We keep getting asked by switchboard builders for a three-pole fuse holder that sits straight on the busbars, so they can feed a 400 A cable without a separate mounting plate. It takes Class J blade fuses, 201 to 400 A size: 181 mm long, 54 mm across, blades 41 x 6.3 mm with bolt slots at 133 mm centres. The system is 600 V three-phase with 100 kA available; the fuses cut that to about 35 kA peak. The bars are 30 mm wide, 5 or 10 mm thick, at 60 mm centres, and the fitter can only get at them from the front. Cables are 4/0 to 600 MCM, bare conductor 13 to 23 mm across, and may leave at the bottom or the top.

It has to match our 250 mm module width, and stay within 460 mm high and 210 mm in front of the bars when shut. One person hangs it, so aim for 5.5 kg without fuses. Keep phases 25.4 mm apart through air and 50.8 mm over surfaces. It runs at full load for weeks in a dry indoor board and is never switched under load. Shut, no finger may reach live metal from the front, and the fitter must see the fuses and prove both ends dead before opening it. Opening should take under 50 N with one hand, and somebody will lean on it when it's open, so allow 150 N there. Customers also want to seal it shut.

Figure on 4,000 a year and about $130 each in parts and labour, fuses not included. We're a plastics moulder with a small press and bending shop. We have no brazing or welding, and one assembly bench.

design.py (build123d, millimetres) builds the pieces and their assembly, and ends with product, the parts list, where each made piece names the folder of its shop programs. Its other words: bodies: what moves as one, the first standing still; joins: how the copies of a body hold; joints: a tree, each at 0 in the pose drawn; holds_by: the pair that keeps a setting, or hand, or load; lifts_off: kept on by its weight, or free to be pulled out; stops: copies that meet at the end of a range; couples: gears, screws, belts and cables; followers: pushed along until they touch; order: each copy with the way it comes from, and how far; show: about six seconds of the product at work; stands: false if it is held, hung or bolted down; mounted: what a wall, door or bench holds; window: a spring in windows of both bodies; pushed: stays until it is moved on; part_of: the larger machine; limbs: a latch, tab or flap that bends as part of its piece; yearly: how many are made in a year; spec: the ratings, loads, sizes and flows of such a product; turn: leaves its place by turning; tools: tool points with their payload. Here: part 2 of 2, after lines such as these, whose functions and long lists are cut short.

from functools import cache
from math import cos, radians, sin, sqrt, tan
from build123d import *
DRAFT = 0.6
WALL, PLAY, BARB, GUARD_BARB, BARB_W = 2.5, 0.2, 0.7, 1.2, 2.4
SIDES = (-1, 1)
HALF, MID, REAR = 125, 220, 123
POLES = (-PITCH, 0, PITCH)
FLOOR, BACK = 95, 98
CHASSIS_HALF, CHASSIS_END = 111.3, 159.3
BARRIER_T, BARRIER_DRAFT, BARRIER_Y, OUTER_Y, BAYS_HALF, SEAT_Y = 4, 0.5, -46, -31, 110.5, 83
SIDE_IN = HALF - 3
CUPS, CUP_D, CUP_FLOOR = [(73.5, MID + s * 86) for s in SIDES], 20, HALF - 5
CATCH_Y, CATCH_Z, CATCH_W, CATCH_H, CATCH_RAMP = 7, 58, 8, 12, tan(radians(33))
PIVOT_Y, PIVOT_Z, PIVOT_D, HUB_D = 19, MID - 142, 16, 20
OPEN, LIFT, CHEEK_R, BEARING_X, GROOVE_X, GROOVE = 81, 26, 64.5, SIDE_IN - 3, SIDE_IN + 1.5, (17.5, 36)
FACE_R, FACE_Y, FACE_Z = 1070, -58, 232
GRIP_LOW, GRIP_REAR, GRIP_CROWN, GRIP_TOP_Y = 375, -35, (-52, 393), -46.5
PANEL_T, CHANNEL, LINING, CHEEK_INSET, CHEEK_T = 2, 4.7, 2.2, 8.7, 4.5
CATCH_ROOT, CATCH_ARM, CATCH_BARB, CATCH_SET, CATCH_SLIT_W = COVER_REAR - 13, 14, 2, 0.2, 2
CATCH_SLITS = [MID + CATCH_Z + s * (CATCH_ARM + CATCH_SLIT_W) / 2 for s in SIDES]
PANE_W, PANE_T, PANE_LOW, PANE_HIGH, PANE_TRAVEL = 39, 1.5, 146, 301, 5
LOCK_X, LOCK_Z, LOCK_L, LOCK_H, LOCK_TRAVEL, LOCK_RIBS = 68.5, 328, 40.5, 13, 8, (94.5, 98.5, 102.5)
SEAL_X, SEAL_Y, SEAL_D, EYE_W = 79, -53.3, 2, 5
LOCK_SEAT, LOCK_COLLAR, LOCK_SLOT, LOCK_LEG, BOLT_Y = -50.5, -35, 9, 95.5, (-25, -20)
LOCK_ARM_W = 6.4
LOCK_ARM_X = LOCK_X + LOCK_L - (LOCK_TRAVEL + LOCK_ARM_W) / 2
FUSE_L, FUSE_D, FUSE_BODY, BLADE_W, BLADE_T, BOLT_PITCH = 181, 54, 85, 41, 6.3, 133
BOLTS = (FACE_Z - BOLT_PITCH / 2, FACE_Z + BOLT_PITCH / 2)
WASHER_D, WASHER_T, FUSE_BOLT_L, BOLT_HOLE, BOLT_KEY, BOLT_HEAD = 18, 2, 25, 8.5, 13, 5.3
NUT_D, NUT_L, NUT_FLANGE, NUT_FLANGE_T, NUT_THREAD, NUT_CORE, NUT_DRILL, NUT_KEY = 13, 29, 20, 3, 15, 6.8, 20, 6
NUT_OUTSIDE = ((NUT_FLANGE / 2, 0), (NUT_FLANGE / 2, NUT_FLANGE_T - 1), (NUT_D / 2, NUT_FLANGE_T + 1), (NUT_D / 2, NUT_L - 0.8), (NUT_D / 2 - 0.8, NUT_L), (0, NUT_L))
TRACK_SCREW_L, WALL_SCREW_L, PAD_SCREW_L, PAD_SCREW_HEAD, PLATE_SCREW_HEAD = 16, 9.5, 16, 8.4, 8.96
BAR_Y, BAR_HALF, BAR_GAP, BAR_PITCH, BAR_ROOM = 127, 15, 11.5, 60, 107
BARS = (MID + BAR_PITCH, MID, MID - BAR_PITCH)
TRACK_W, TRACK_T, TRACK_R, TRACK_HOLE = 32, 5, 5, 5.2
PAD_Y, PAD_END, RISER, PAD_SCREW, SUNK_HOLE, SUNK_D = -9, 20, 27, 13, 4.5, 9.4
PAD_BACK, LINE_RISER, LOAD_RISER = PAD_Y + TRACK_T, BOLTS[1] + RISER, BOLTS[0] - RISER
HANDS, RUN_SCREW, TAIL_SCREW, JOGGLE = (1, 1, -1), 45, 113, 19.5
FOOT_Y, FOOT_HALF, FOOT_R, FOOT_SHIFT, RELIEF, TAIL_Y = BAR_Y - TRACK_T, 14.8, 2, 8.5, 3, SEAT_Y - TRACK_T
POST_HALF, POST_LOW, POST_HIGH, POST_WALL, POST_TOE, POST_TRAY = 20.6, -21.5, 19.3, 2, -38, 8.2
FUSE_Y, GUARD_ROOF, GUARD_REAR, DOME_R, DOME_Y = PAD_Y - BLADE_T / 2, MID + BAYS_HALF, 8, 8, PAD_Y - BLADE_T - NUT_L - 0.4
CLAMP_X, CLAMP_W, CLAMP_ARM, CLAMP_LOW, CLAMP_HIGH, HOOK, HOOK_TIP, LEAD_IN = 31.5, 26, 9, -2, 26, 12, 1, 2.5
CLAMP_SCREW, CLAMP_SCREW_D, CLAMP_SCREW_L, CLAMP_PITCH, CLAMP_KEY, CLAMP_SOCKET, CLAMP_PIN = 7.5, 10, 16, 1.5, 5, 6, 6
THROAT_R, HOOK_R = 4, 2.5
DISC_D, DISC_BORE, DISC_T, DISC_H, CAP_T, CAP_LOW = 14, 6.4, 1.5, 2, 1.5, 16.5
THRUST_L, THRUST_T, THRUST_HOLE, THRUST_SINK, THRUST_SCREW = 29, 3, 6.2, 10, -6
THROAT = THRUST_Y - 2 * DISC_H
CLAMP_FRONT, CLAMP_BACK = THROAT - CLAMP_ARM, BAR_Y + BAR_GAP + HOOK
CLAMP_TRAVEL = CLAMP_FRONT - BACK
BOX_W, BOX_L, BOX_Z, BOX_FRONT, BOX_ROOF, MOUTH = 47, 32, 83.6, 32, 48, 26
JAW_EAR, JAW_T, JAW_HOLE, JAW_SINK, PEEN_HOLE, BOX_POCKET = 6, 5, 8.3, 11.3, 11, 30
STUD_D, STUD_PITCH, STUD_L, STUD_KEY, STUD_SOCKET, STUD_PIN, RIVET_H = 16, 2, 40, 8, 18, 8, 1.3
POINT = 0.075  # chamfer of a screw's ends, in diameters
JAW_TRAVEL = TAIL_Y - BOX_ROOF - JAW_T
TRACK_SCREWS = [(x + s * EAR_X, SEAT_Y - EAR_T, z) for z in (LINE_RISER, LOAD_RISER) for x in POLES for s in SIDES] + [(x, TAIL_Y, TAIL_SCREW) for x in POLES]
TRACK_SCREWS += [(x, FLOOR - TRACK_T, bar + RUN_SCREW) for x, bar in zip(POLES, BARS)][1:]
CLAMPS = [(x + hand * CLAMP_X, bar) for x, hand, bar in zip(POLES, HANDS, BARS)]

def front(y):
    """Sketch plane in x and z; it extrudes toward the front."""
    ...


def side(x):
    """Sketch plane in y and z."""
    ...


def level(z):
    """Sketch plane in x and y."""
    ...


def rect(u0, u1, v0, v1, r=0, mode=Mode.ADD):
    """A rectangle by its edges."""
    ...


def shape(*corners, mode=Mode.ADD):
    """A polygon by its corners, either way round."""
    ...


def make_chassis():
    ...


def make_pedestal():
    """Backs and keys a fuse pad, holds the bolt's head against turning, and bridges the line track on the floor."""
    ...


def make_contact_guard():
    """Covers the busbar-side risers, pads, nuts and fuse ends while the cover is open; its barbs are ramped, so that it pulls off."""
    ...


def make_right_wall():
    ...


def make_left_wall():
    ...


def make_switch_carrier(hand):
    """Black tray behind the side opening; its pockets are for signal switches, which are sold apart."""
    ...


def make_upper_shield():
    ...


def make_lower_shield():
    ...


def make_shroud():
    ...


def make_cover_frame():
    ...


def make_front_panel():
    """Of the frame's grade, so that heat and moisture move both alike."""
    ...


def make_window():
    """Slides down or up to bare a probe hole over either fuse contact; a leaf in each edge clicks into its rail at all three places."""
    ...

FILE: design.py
def make_lock():
    """Slid to the right, its bolt enters the chassis wall, and its eye lines up with the frame's for a seal wire."""
    with BuildPart() as lock:
        with BuildSketch(level(LOCK_Z)):  # button
            rect(LOCK_X, LOCK_X + LOCK_L, LOCK_SEAT - 3, LOCK_SEAT)
        extrude(amount=LOCK_H / 2, both=True, taper=DRAFT)
        with BuildSketch(level(LOCK_Z)):  # its eye and thumb ribs
            rect(LOCK_X, LOCK_X + EYE_W, SEAL_Y - EYE_W / 2 + PLAY, LOCK_SEAT - 2)  # the eye stands proud like the frame's
            for x in LOCK_RIBS:
                rect(x - 0.8, x + 0.8, LOCK_SEAT - 4, LOCK_SEAT - 2)
        extrude(amount=LOCK_H / 2, both=True, taper=DRAFT)
        with Locations((SEAL_X - LOCK_TRAVEL, SEAL_Y, LOCK_Z)):
            Hole(SEAL_D / 2)
        with BuildSketch(level(LOCK_Z)):  # leg and bolt
            rect(LOCK_LEG, LOCK_LEG + 5, LOCK_SEAT - 1, BOLT_Y[1])
            rect(LOCK_LEG, CHASSIS_HALF - 4, *BOLT_Y)
            fillet(vertices().sort_by_distance((LOCK_LEG + 5, BOLT_Y[0]))[0], 1)
        extrude(amount=2.2, both=True, taper=DRAFT)
        with BuildSketch(side(LOCK_ARM_X)):  # snap arms behind the collar
            edge, catch_y = LOCK_Z + LOCK_SLOT / 2, LOCK_COLLAR + PLAY
            shape((LOCK_SEAT - 1, edge), (catch_y, edge), (catch_y, edge + BARB), (catch_y + 0.6, edge + BARB), (catch_y + 3, edge - 0.5), (catch_y + 3, edge - 1.4), (LOCK_SEAT - 1, edge - 1.6))
            mirror(about=Plane.XZ.offset(-LOCK_Z))
        extrude(amount=LOCK_ARM_W)
    return lock.part


def strip(*corners):
    """A length of track, bent along a middle line in y and z."""
    with BuildPart() as body:
        with BuildSketch(side(0)):
            with BuildLine() as path:
                FilletPolyline(*corners, radius=TRACK_R + TRACK_T / 2)
            trace(path.line, TRACK_T)
        extrude(amount=TRACK_W / 2, both=True)
    return body.part


def foot(hand, z):
    """The foot for a bar up to 30 wide, with a relief beside the bend."""
    rect(0, hand * (CLAMP_X + CLAMP_W / 2), z - FOOT_HALF, z + FOOT_HALF, FOOT_R)
    rect(hand * TRACK_W / 2, hand * (TRACK_W / 2 + RELIEF), z + FOOT_HALF - RELIEF, z + BAR_HALF, mode=Mode.SUBTRACT)


def pad_holes(end):
    """For the fuse's bolt, and for the screw into the pedestal."""
    with Locations(front(PAD_Y)):
        with Locations((0, BOLTS[end])):
            Hole(BOLT_HOLE / 2, TRACK_T)
        with Locations((0, BOLTS[end] - SIDES[end] * PAD_SCREW)):
            CounterSinkHole(SUNK_HOLE / 2, SUNK_D / 2, TRACK_T, 90)


def make_line_track(pole):
    """From the foot on its busbar to the upper fuse pad."""
    hand, bar, t = HANDS[pole], BARS[pole], TRACK_T / 2
    with BuildPart() as track:
        add(strip((PAD_Y + t, BOLTS[1] - PAD_END), (PAD_Y + t, LINE_RISER), (FLOOR - t, LINE_RISER),
                  (FLOOR - t, bar + JOGGLE), (BAR_Y - t, bar + JOGGLE), (BAR_Y - t, bar - FOOT_HALF)))
        with BuildSketch(front(BAR_Y)):
            foot(hand, bar)
            rect(0, hand * TRACK_W / 2, bar, bar + BAR_HALF, mode=Mode.SUBTRACT)
        extrude(amount=TRACK_T)
        pad_holes(1)
        with Locations([backing(hand * CLAMP_X, BAR_Y, bar + s * THRUST_SCREW) for s in SIDES]):  # the thrust plate goes on either way up
            CounterSinkHole(SUNK_HOLE / 2, SUNK_D / 2, TRACK_T, 90)
        if pole:
            with Locations(facing(0, FLOOR - TRACK_T, bar + RUN_SCREW)):
                Hole(TRACK_HOLE / 2, TRACK_T)
    return track.part


def make_load_track():
    """From the lower fuse pad to the tail in the terminal."""
    t = TRACK_T / 2
    with BuildPart() as track:
        add(strip((PAD_Y + t, BOLTS[0] + PAD_END), (PAD_Y + t, LOAD_RISER), (TAIL_Y + t, LOAD_RISER), (TAIL_Y + t, BOX_Z - BOX_L / 2)))
        pad_holes(0)
        with Locations(facing(0, TAIL_Y, TAIL_SCREW)):
            Hole(TRACK_HOLE / 2, TRACK_T)
    return track.part


@cache
def clamp_section():
    """The C that hangs over bar and foot, in y and z."""
    root, jaw = THROAT + THROAT_R / 2, BAR_Y + BAR_GAP
    with BuildSketch(side(0)) as section:
        shape((CLAMP_FRONT, CLAMP_LOW), (THROAT, CLAMP_LOW), (THROAT, BAR_HALF - THROAT_R), (root, BAR_HALF), (jaw, BAR_HALF), (jaw, HOOK_TIP + LEAD_IN + 1),
              (jaw + LEAD_IN, HOOK_TIP), (CLAMP_BACK, HOOK_TIP), (CLAMP_BACK, CLAMP_HIGH), (CLAMP_FRONT, CLAMP_HIGH))
        fillet(vertices().filter_by(lambda v: v.X < CLAMP_BACK - 1 and not CLAMP_SCREW < v.Y < CAP_LOW), 1.5)
        fillet(vertices().group_by(Axis.X)[-1], 5)
        for y, r in ((root, THROAT_R), (jaw, HOOK_R)):  # round reliefs ease both inside corners; the hook's also clears the bar's edge
            with Locations((y, BAR_HALF - r)):
                Circle(r, mode=Mode.SUBTRACT)
        fillet(vertices().sort_by_distance((jaw, BAR_HALF - 2 * HOOK_R))[0], 0.5)
        with Locations((CLAMP_FRONT + 5, CLAMP_HIGH + 0.4), (CLAMP_BACK + 0.4, CAP_LOW + 2.5)):  # grooves that key the cap
            Circle(1.2, mode=Mode.SUBTRACT)
    return section.sketch


def make_bar_clamp():
    with BuildPart() as clamp:
        extrude(clamp_section(), CLAMP_W / 2, both=True)
        with Locations(front(CLAMP_FRONT)), Locations((0, CLAMP_SCREW)):  # M10; the tap drill runs on through the hook, for the riveting peen
            Hole(CLAMP_SCREW_D / 2, CLAMP_ARM + 2)
            Hole((CLAMP_SCREW_D - CLAMP_PITCH) / 2)
    return clamp.part


def make_clamp_cap():
    """Insulates the clamp's back from the next bar."""
    with BuildPart() as cap:
        with BuildSketch(level(CAP_LOW)):
            rect(-CLAMP_W / 2 - CAP_T - 0.1, CLAMP_W / 2 + CAP_T + 0.1, CLAMP_FRONT + 2, CLAMP_BACK + CAP_T + 0.1)
        extrude(amount=CLAMP_HIGH + CAP_T - CAP_LOW, taper=1)
        fillet(edges().group_by(Axis.Z)[-1].sort_by(Axis.Y)[-1], 5 + CAP_T)
        extrude(clamp_section(), CLAMP_W / 2, both=True, mode=Mode.SUBTRACT)
    return cap.part


def make_thrust_plate():
    """Spreads the springs' force over the foot, and holds the clamp screw by its rivet."""
    with BuildPart() as plate:
        with BuildSketch():
            RectangleRounded(CLAMP_W, THRUST_L, 2)
        extrude(amount=THRUST_T)
        with Locations((0, THRUST_SCREW)):  # M4
            Hole(2)
        with Locations(Location((0, CLAMP_SCREW, 0), (180, 0, 0))):
            CounterSinkHole(THRUST_HOLE / 2, THRUST_SINK / 2, counter_sink_angle=90)
    return plate.part


def make_clamp_spring():
    """Conical washer DIN 6796 for M6, unloaded; two stand rim to rim."""
    bore, rim = DISC_BORE / 2, DISC_D / 2
    with BuildPart() as spring:
        with BuildSketch(Plane.XZ):
            shape((rim, 0), (rim, DISC_T), (bore + 0.6, DISC_H), (bore, DISC_H), (bore, DISC_H - DISC_T), (rim - 0.6, 0))
        revolve(axis=Axis.Z)
    return spring.part


def box_section():
    """Extruded aluminium, so that no steel ring lies round the phase; the tail slides into its groove."""
    with BuildSketch() as section:
        rect(-BOX_W / 2, BOX_W / 2, BOX_FRONT, FLOOR, 3)
        rect(-MOUTH / 2, MOUTH / 2, BOX_ROOF, TAIL_Y + 1, 0.4, mode=Mode.SUBTRACT)
        rect(-TRACK_W / 2 - 0.5, TRACK_W / 2 + 0.5, TAIL_Y - 0.4, TAIL_Y + TRACK_T, 0.4, mode=Mode.SUBTRACT)
    return section.sketch


def make_terminal_box():
    with BuildPart() as box:
        extrude(box_section(), BOX_L / 2, both=True)
        with Locations(front(BOX_FRONT)):  # M16
            Hole(STUD_D / 2, BOX_ROOF - BOX_FRONT)
            Hole(PEEN_HOLE / 2)  # the riveting peen comes in through the floor
    return box.part


def make_pressure_pad():
    """Goes in through the groove of the box; its ears then run on the box's ends."""
    with BuildPart() as pad:
        with BuildSketch():
            RectangleRounded(TRACK_W, BOX_L + 2 * JAW_EAR, 2)
            with GridLocations(MOUTH + 9.4, 0, 2, 1):
                RectangleRounded(10, BOX_L + 0.8, 0.8, mode=Mode.SUBTRACT)
        extrude(amount=JAW_T)
        with Locations(Rot(180, 0, 0)):
            CounterSinkHole(JAW_HOLE / 2, JAW_SINK / 2, counter_sink_angle=90)
    return pad.part


def pin_screw(d, length, key, socket, pin_d, pin_l, rivet, riveted):
    """A headless screw whose pin is spun over in a countersink, and turns there."""
    r, head = pin_d / 2, pin_d / 2 + rivet
    spare = rivet * ((r * r + r * head + head * head) / (3 * r * r) - 1)
    pin = [(0, -pin_l), (head, -pin_l), (r, rivet - pin_l)] if riveted else [(0, -pin_l - spare), (r, -pin_l - spare)]
    with BuildPart() as screw:
        with BuildSketch(Plane.XZ):
            shape(*pin, (r, 0), (d / 2, 0), (d / 2, length), (0, length))
            chamfer(vertices().group_by(Axis.X)[-1], POINT * d)
        revolve(axis=Axis.Z)
        key_socket(length, key, socket)
    return screw.part


def make_terminal_screw(riveted=True):
    return pin_screw(STUD_D, STUD_L, STUD_KEY, STUD_SOCKET, STUD_PIN, JAW_T, RIVET_H, riveted)


def make_clamp_screw(riveted=True):
    """Captive in the thrust plate, it drives the hook open as well as shut; its rivet lies low enough for the springs' travel."""
    return pin_screw(CLAMP_SCREW_D, CLAMP_SCREW_L, CLAMP_KEY, CLAMP_SOCKET, CLAMP_PIN, 2 * DISC_T + THRUST_T + 0.1, 1, riveted)


def key_socket(z, across, depth):
    with BuildSketch(level(z), mode=Mode.PRIVATE) as hexagon:
        RegularPolygon(across / 2, 6, major_radius=False)
    extrude(hexagon.sketch, -depth, mode=Mode.SUBTRACT)


def make_fuse_nut():
    """Flanged cap nut M8 with a key socket: the one loose piece at each end of a fuse."""
    core = NUT_CORE / 2
    with BuildPart() as nut:
        with BuildSketch(Plane.XZ):
            shape((4, 0), *NUT_OUTSIDE, (0, NUT_DRILL), (core, NUT_DRILL - core / tan(radians(59))), (core, NUT_THREAD), (4, NUT_THREAD))
        revolve(axis=Axis.Z)
        key_socket(NUT_L, NUT_KEY, NUT_KEY)
    return nut.part


def make_fuse_bolt():
    """Stands through the pad from behind, as the stud that the fuse hangs on."""
    with BuildPart() as bolt:
        Cylinder(4, FUSE_BOLT_L, align=(Align.CENTER, Align.CENTER, Align.MAX))
        chamfer(edges().sort_by(Axis.Z)[0], 0.6)
        with BuildSketch():
            RegularPolygon(BOLT_KEY / 2, 6, major_radius=False)
        extrude(amount=BOLT_HEAD)
    return bolt.part


def make_sunk_screw(d, length, head_d, point, key):
    with BuildPart() as screw:
        with BuildSketch(Plane.XZ):
            shape((0, -length), (d / 2 - 0.5 * point, -length), (d / 2, point - length), (d / 2, (d - head_d) / 2), (head_d / 2, 0), (0, 0))
        revolve(axis=Axis.Z)
        key_socket(0, key, 1.8)
    return screw.part


def make_pan_screw(d, length, head_d, head_h, point):
    with BuildPart() as screw:
        with BuildSketch(Plane.XZ):
            shape((0, -length), (d / 2 - 0.5 * point, -length), (d / 2, point - length), (d / 2, 0), (head_d / 2, 0), (head_d / 2, head_h), (0, head_h))
            fillet(vertices().sort_by_distance((head_d / 2, head_h))[0], head_h / 2)
        revolve(axis=Axis.Z)
        with BuildSketch(level(head_h)):  # cross recess
            Rectangle(0.9 * d, 0.2 * d)
            Rectangle(0.2 * d, 0.9 * d)
        extrude(amount=-head_h / 2, mode=Mode.SUBTRACT)
    return screw.part


def make_conical_washer():
    """DIN 6796 for M8, pressed flat."""
    with BuildPart() as ring:
        Cylinder(WASHER_D / 2, WASHER_T, align=(Align.CENTER, Align.CENTER, Align.MIN))
        Hole(4.2)
    return ring.part


def make_fuse():
    with BuildPart() as fuse:
        Cylinder(FUSE_D / 2, FUSE_BODY)
        chamfer(edges().filter_by(GeomType.CIRCLE), 1)
        with BuildSketch(Plane.XZ):
            RectangleRounded(BLADE_W, FUSE_L, 2)
            with GridLocations(0, BOLT_PITCH, 1, 2):
                SlotOverall(13, 10, rotation=90, mode=Mode.SUBTRACT)
        extrude(amount=BLADE_T / 2, both=True)
    return fuse.part


def facing(x, y, z):
    """A place for a piece whose own z points to the front."""
    return Location((x, y, z), (90, 0, 0))


def backing(x, y, z, turn=0):
    """A place for a piece whose own z points to the rear."""
    return Location((x, y, z), (-90, 0, turn))


if __name__ == "__main__":
    window, load_track, pedestal, fuse = make_window(), make_load_track(), make_pedestal(), make_fuse()
    clamp, cap, thrust_plate, spring, clamp_screw = make_bar_clamp(), make_clamp_cap(), make_thrust_plate(), make_clamp_spring(), make_clamp_screw()
    box, pad, terminal_screw = make_terminal_box(), make_pressure_pad(), make_terminal_screw()
    washer, fuse_bolt, nut = make_conical_washer(), make_fuse_bolt(), make_fuse_nut()
    track_screw, wall_screw = make_pan_screw(4.8, TRACK_SCREW_L, 9.1, 4, 3.8), make_pan_screw(3.5, WALL_SCREW_L, 6.6, 2.9, 2.8)
    plate_screw, pad_screw = make_sunk_screw(4, 8, PLATE_SCREW_HEAD, 0.6, 2.5), make_sunk_screw(4.2, PAD_SCREW_L, PAD_SCREW_HEAD, 2, 3)
    bolts = [(x, z, s) for x in POLES for z, s in zip(BOLTS, SIDES)]
    assembly = Compound(children=[
        Location() * make_chassis(),  # Chassis-1
        Location() * make_left_wall(),  # Left wall-1
        Location() * make_right_wall(),  # Right wall-1
        Location() * make_switch_carrier(-1),  # Left carrier-1
        Location() * make_switch_carrier(1),  # Right carrier-1
        Location() * make_upper_shield(),  # Upper shield-1
        Location() * make_lower_shield(),  # Lower shield-1
        Location() * make_shroud(),  # Shroud-1
        Location() * make_contact_guard(),  # Contact guard-1
        Location() * make_cover_frame(),  # Cover frame-1
        Location() * make_front_panel(),  # Front panel-1
        Location() * make_lock(),  # Lock slide-1
        *[Location((x, 0, 0)) * window for x in POLES],  # Window
        Location((POLES[0], 0, 0)) * make_line_track(0),  # Short line track-1
        Location((POLES[1], 0, 0)) * make_line_track(1),  # Middle line track-1
        Location((POLES[2], 0, 0)) * make_line_track(2),  # Long line track-1
        *[Location((x, 0, 0)) * load_track for x in POLES],  # Load track
        *[Location((x, 0, z), (0, 90 - s * 90, 0)) * pedestal for x, z, s in bolts],  # Pedestal
        *[Location((x, 0, z)) * clamp for x, z in CLAMPS],  # Bar clamp
        *[Location((x, 0, z)) * cap for x, z in CLAMPS],  # Clamp cap
        *[facing(x, FOOT_Y, z) * thrust_plate for x, z in CLAMPS],  # Thrust plate
        *[backing(x, BAR_Y - (SUNK_D - PLATE_SCREW_HEAD) / 2, z + THRUST_SCREW) * plate_screw for x, z in CLAMPS],  # Plate screw
        *[place(x, THROAT + DISC_H, z + CLAMP_SCREW) * spring for x, z in CLAMPS for place in (facing, backing)],  # Clamp spring
        *[facing(x, THROAT, z + CLAMP_SCREW) * clamp_screw for x, z in CLAMPS],  # Clamp screw
        *[Location((x, 0, BOX_Z)) * box for x in POLES],  # Terminal box
        *[facing(x, BOX_ROOF + JAW_T, BOX_Z) * pad for x in POLES],  # Pressure pad
        *[facing(x, BOX_ROOF, BOX_Z) * terminal_screw for x in POLES],  # Terminal screw
        *[Location((x, FUSE_Y, FACE_Z)) * fuse for x in POLES],  # Fuse
        *[backing(x, PAD_BACK, z) * washer for x, z, s in bolts],  # Conical washer
        *[backing(x, PAD_BACK + WASHER_T, z, 90) * fuse_bolt for x, z, s in bolts],  # Fuse bolt
        *[facing(x, PAD_Y - BLADE_T, z) * nut for x, z, s in bolts],  # Fuse nut
        *[facing(x, PAD_Y + (SUNK_D - PAD_SCREW_HEAD) / 2, z - s * PAD_SCREW) * pad_screw for x, z, s in bolts],  # Pad screw
        *[facing(*at) * track_screw for at in TRACK_SCREWS],  # Track screw
        *[Location((s * CUP_FLOOR, y, z), (0, s * 90, 0)) * wall_screw for s in SIDES for y, z in CUPS],  # Wall screw
    ])


def copies(name, count):
    return [f"{name}-{n}" for n in range(1, count + 1)]


def made(name, material, finish, **more):
    return {name: {"folder": name.lower().replace(" ", "_"), "material": material, "finish": finish, **more}}


def put(names, way=(0, -1, 0), travel=180):
    return {"put": [names] if isinstance(names, str) else names, "from": way, "travel": travel}


LIGHT, DARK, X, Y, Z = "#d5d8dc plastic", "#93a1ad plastic", (1, 0, 0), (0, 1, 0), (0, 0, 1)
LEFT, FORWARD, DOWN = (-1, 0, 0), (0, -1, 0), (0, 0, -1)
LINES = ("Short line track", "Middle line track", "Long line track")

product = {
    "name": "Class J three-pole fuse holder for 60 mm busbars",
    "yearly": 4000,
    "part_of": "switchboard with 60 mm busbars",
    "stands": False,
    "mounted": [f"{line}-1" for line in LINES],  # each bar is gripped between a track's foot and its clamp
    "pieces": {
        **made("Chassis", "PA6-GF30 V0", LIGHT),
        **made("Left wall", "PA6-GF30 V0", LIGHT),
        **made("Right wall", "PA6-GF30 V0", LIGHT),
        **made("Left carrier", "PA6 V0", "black plastic"),
        **made("Right carrier", "PA6 V0", "black plastic"),
        **made("Upper shield", "PA6 V0", LIGHT),
        **made("Lower shield", "PA6 V0", LIGHT),
        **made("Shroud", "PA6 V0", LIGHT),
        **made("Pedestal", "PA6-GF30 V0", "black plastic"),
        **made("Contact guard", "PA6-GF30 V0", "black plastic"),
        **made("Cover frame", "PA6-GF30 V0", LIGHT),
        **made("Front panel", "PA6-GF30 V0", DARK),
        **made("Lock slide", "PA6-GF30 V0", LIGHT),
        **made("Window", "PC V0", "clear", flexible=True),  # only its two leaves bend
        **made(LINES[0], "copper ETP", "silver"),
        **made(LINES[1], "copper ETP", "silver"),
        **made(LINES[2], "copper ETP", "silver"),
        **made("Load track", "copper ETP", "silver"),
        **made("Bar clamp", "sintered steel", "zinc steel", threads=[{"male": False, "d": CLAMP_SCREW_D, "pitch": CLAMP_PITCH, "from": [0, CLAMP_FRONT, CLAMP_SCREW], "to": [0, THROAT, CLAMP_SCREW]}]),
        **made("Clamp cap", "PA6-GF30 V0", "black plastic"),
        **made("Thrust plate", "steel C45", "zinc steel"),
        **made("Clamp screw", "bolt steel 23MnB4", "zinc steel", set=True, threads=[{"male": True, "d": CLAMP_SCREW_D, "pitch": CLAMP_PITCH, "from": [0, 0, 0], "to": [0, 0, CLAMP_SCREW_L]}]),
        **made("Fuse nut", "bolt steel 23MnB4", "zinc steel"),
        **made("Terminal box", "aluminium 6061-T6", "tin", threads=[{"male": False, "d": STUD_D, "pitch": STUD_PITCH, "from": [0, BOX_FRONT, 0], "to": [0, BOX_ROOF, 0]}]),
        **made("Pressure pad", "steel C45", "zinc steel"),
        **made("Terminal screw", "cold-heading steel C10C", "zinc steel", set=True, threads=[{"male": True, "d": STUD_D, "pitch": STUD_PITCH, "from": [0, 0, 0], "to": [0, 0, STUD_L]}]),
        "Fuse": {"bought": "Class J fuse 400 A 600 V", "material": "G10 laminate", "finish": "#2a282a plastic", "grams": 750},  # sold apart; also copper and sand
        "Fuse bolt": {"bought": "ISO4017 M8x25", "finish": "zinc steel"},
        "Conical washer": {"bought": "conical spring washer DIN 6796 for M8", "material": "spring steel", "finish": "zinc steel", "grams": 3},
        "Clamp spring": {"bought": "conical spring washer DIN 6796 for M6", "material": "spring steel", "finish": "zinc steel", "grams": 1.4},
        "Plate screw": {"bought": "ISO10642 M4x8", "finish": "zinc steel"},
        "Pad screw": {"bought": "countersunk tapping screw ISO 14586 ST4.2x16", "material": "steel C45", "finish": "zinc steel", "grams": 1.3,
                      "threads": [{"male": True, "d": 4.2, "pitch": -1.4, "from": [0, 0, -2.1], "to": [0, 0, -PAD_SCREW_L]}]},
        "Track screw": {"bought": "TAPPING 4.8x16"},
        "Wall screw": {"bought": "TAPPING 3.5x9.5"},
    },
    "bodies": {"base": ["Chassis-1"], "cover": ["Cover frame-1", "Front panel-1"], "lock": ["Lock slide-1"]},
    "joins": [["Front panel-1", "Cover frame-1", "snap"], ["Contact guard-1", "Chassis-1", "snap"]]
    + [[f"{guard}-1", f"{hand} wall-1", "snap"] for guard in ("Upper shield", "Lower shield") for hand in ("Left", "Right")],
    "joints": [
        {"name": "cover", "type": "hinge", "on": "base", "moves": "cover", "at": [0, PIVOT_Y, PIVOT_Z], "axis": X, "range": [0, OPEN], "lifts_off": True,
         "holds_by": ["right catch", "Right wall-1"]},  # catch and stop pin act on both walls, and its weight keeps it open
        {"name": "lock", "type": "slide", "on": "cover", "moves": "lock", "at": [LOCK_LEG, LOCK_SEAT, LOCK_Z], "axis": X, "range": [0, LOCK_TRAVEL], "holds_by": ["Lock slide-1", "Cover frame-1"]},
    ],
    "stops": [
        {"joint": "cover", "at": 0, "between": ["Cover frame-1", "Upper shield-1"]},
        {"joint": "cover", "at": OPEN, "between": ["Cover frame-1", "Right wall-1"]},
        *[{"joint": "lock", "at": at, "between": ["Lock slide-1", "Cover frame-1"]} for at in (0, LOCK_TRAVEL)],
    ],
    "limbs": [  # the side wall and the cover's side give way with each catch
        *[{"name": f"{hand} catch", "of": "Cover frame-1", "at": [s * (SIDE_IN - 3), CATCH_ROOT, MID + CATCH_Z], "axis": [0, 0, s], "range": [0, 5.2],
           "box": [[s * SIDE_IN - 5, CATCH_ROOT + 0.1, CATCH_SLITS[0]], [s * SIDE_IN + 5, CATCH_Y + CATCH_W, CATCH_SLITS[1]]]} for s, hand in zip(SIDES, ("left", "right"))],
        *[{"name": f"{end} lock arm", "of": "Lock slide-1", "at": [LOCK_X + LOCK_L, LOCK_SEAT, LOCK_Z + s * 3.7], "axis": [-s, 0, 0], "range": [0, 2.5],
           "box": [[LOCK_ARM_X - 0.5, LOCK_SEAT + 0.1, LOCK_Z + 4 * s - 2], [LOCK_X + LOCK_L, LOCK_COLLAR + 4, LOCK_Z + 4 * s + 2]]} for s, end in zip(SIDES, ("lower", "upper"))],
    ],
    "followers": [
        *[{"joint": f"{hand.lower()} catch", "between": [f"{hand.lower()} catch", f"{hand} wall-1"], "toward": -1} for hand in ("Left", "Right")],
        {"joint": "upper lock arm", "between": ["upper lock arm", "Cover frame-1"], "toward": -1},
    ],
    "couples": [],
    "order": [{"put": ["Chassis-1"]}],
    "show": [
        {"move": {"lock": LOCK_TRAVEL}, "seconds": 0.6},
        {"move": {f"window {n}": PANE_TRAVEL for n in (1, 2, 3)}, "seconds": 0.7},
        {"move": {"lock": 0, **{f"window {n}": 0 for n in (1, 2, 3)}}, "seconds": 0.7},
        {"move": {"cover": OPEN}, "seconds": 2},
        {"move": {"clamp screw 1": 720}, "seconds": 0.5},
        {"move": {"cover": 0}, "seconds": 1.6},
    ],
    "spec": {
        "volts": 600, "amps": 400, "hz": 60, "ka": 100, "watts_lost": 130, "cooling": "AN", "size": [2 * HALF, None, None],
        "grams": 8780,  # as built: 6530, and three fuses of 750
        "mates": [*[[f"{line}-1", "busbar 30x10 at 60 centres"] for line in LINES], *[[load, "Class J 400 A blade"] for load in copies("Load track", 3)],
                  *[[box, "cable AWG 4/0 to 600 MCM"] for box in copies("Terminal box", 3)]],
        "swap": {"pull": FORWARD, "grip": "Fuse-2", "release": "cover", "live": False, "tools": True},  # the guard and two nuts come off too
        "loads": [{"on": "Cover frame-1", "newtons": 50, "way": FORWARD, "at": [0, GRIP_REAR, GRIP_CROWN[1]]},
                  {"joint": "clamp screw 1", "newton_metres": 8}, {"joint": "terminal 1", "newton_metres": 45},
                  {"on": "Fuse-2", "newtons": 650, "way": X, "at": [0, FUSE_Y, FACE_Z]}],  # a short circuit that the fuse cuts at 35 kA peak
    },
}

for n, x, hand, line, (clamp_x, bar) in zip((1, 2, 3), POLES, HANDS, [f"{line}-1" for line in LINES], CLAMPS):
    at_clamp, at_box = [clamp_x, CLAMP_FRONT, bar + CLAMP_SCREW], [x, BOX_ROOF, BOX_Z]
    moving = {"window": "Window", "clamp": "Bar clamp", "clamp screw": "Clamp screw", "terminal": "Terminal screw", "pad": "Pressure pad"}
    product["bodies"] |= {f"{body} {n}": [f"{piece}-{n}"] for body, piece in moving.items()}
    product["joins"] += [[f"Clamp cap-{n}", f"Bar clamp-{n}", "overmould"]]
    product["bodies"][f"clamp {n}"] += [f"Clamp cap-{n}"]
    product["joints"] += [{"name": f"{body} {n}", "moves": f"{body} {n}", "on": "base", **joint} for body, joint in {
        "window": {"type": "slide", "on": "cover", "at": [x, FACE_Y + PANEL_T, FACE_Z], "axis": DOWN, "range": [-PANE_TRAVEL, PANE_TRAVEL], "holds_by": [f"Window-{n}", "Cover frame-1"]},
        "clamp": {"type": "slide", "at": at_clamp, "axis": Y, "range": [-CLAMP_TRAVEL, 0]},
        "clamp screw": {"type": "hinge", "at": at_clamp, "axis": Y, "range": [0, 360 * CLAMP_TRAVEL / CLAMP_PITCH]},
        "terminal": {"type": "screw", "at": at_box, "axis": Y, "pitch": STUD_PITCH, "range": [0, 360 * JAW_TRAVEL / STUD_PITCH]},
        "pad": {"type": "slide", "at": at_box, "axis": Y, "range": [0, JAW_TRAVEL]},
    }.items()]
    product["couples"] += [{"follows": f"clamp {n}", "drive": f"clamp screw {n}", "ratio": -CLAMP_PITCH / 360, "between": [f"Bar clamp-{n}", f"Clamp screw-{n}"]}]
    product["followers"] += [{"joint": f"pad {n}", "between": [f"Pressure pad-{n}", f"Terminal screw-{n}"], "pushed": True}]  # the rivet draws the pad back
    product["stops"] += [  # in use the bar stops the clamp, and the cable the pad
        *[{"joint": f"window {n}", "at": at, "between": [f"Window-{n}", "Cover frame-1"]} for at in (-PANE_TRAVEL, PANE_TRAVEL)],
        {"joint": f"clamp {n}", "at": 0, "between": [f"Bar clamp-{n}", f"Clamp spring-{2 * n - 1}"]},
        {"joint": f"clamp {n}", "at": -CLAMP_TRAVEL, "between": [f"Bar clamp-{n}", "Chassis-1"]},
        {"joint": f"pad {n}", "at": 0, "between": [f"Pressure pad-{n}", f"Terminal box-{n}"]},
        {"joint": f"pad {n}", "at": JAW_TRAVEL, "between": [f"Pressure pad-{n}", f"Load track-{n}"]},
    ]
    product["order"] += [
        {"group": f"line {n}", "steps": [{"put": [line]}, put(f"Conical washer-{2 * n}", Y, 20), put(f"Fuse bolt-{2 * n}", Y, 30)]},
        {"put": [f"@line {n}"], "path": [[0, SEAT_Y - FLOOR - 2, 0], [-hand * FOOT_SHIFT, 0, 0], [0, -180, 0]]},
        {"put": [f"Pedestal-{2 * n}"], "path": [[0, 0, -PAD_END - POST_HIGH - 1], [0, -180, 0]]},
        put(f"Pedestal-{2 * n - 1}"), put(f"Fuse bolt-{2 * n - 1}"), put(f"Conical washer-{2 * n - 1}"),
        {"group": f"hook {n}", "steps": [{"put": [f"Bar clamp-{n}"]}, put(f"Clamp cap-{n}", Z, 20), put(f"Clamp spring-{2 * n - 1}", DOWN, 30),
                                         put(f"Clamp spring-{2 * n}", DOWN, 30), put(f"Thrust plate-{n}", DOWN, 30), put(f"Clamp screw-{n}", travel=30)]},
        {"put": [f"@hook {n}"], "path": [[hand * (CLAMP_W + 2), 0, 0], [0, 70, 0]]}, put(f"Plate screw-{n}", Y, 50),
        {"group": f"box {n}", "steps": [{"put": [f"Terminal box-{n}"]}, {"put": [f"Pressure pad-{n}"], "path": [[0, TAIL_Y - BOX_ROOF - PLAY, 0], [0, 0, -50]]},
                                        put(f"Terminal screw-{n}", travel=30)]},
        {"group": f"load {n}", "steps": [{"put": [f"Load track-{n}"]}, put(f"@box {n}", DOWN, 40)]},
        put(f"@load {n}"),
    ]

product["order"] += [
    put(copies("Track screw", len(TRACK_SCREWS))), put(copies("Pad screw", 6)), put("Shroud-1", DOWN, 30),
    put("Left carrier-1", LEFT, 30), put("Left wall-1", LEFT, 30), put(copies("Wall screw", 4)[:2], LEFT, 30),
    put("Right carrier-1", X, 30), put("Right wall-1", X, 30), put(copies("Wall screw", 4)[2:], X, 30),
    put("Upper shield-1", Z, 70), put("Lower shield-1"),
    put(copies("Fuse", 3)), put(copies("Fuse nut", 6)), put("Contact guard-1"),  # the fitter adds the fuses after mounting
    {"group": "lid", "steps": [{"put": ["Cover frame-1"]}, put("Lock slide-1"), put(copies("Window", 3)), put("Front panel-1")]},
    {"put": ["@lid"], "turn": {"at": [0, PIVOT_Y, PIVOT_Z], "axis": X, "angle": OPEN}, "path": [[0, 0, LIFT], [0, -180, 0]]},
]
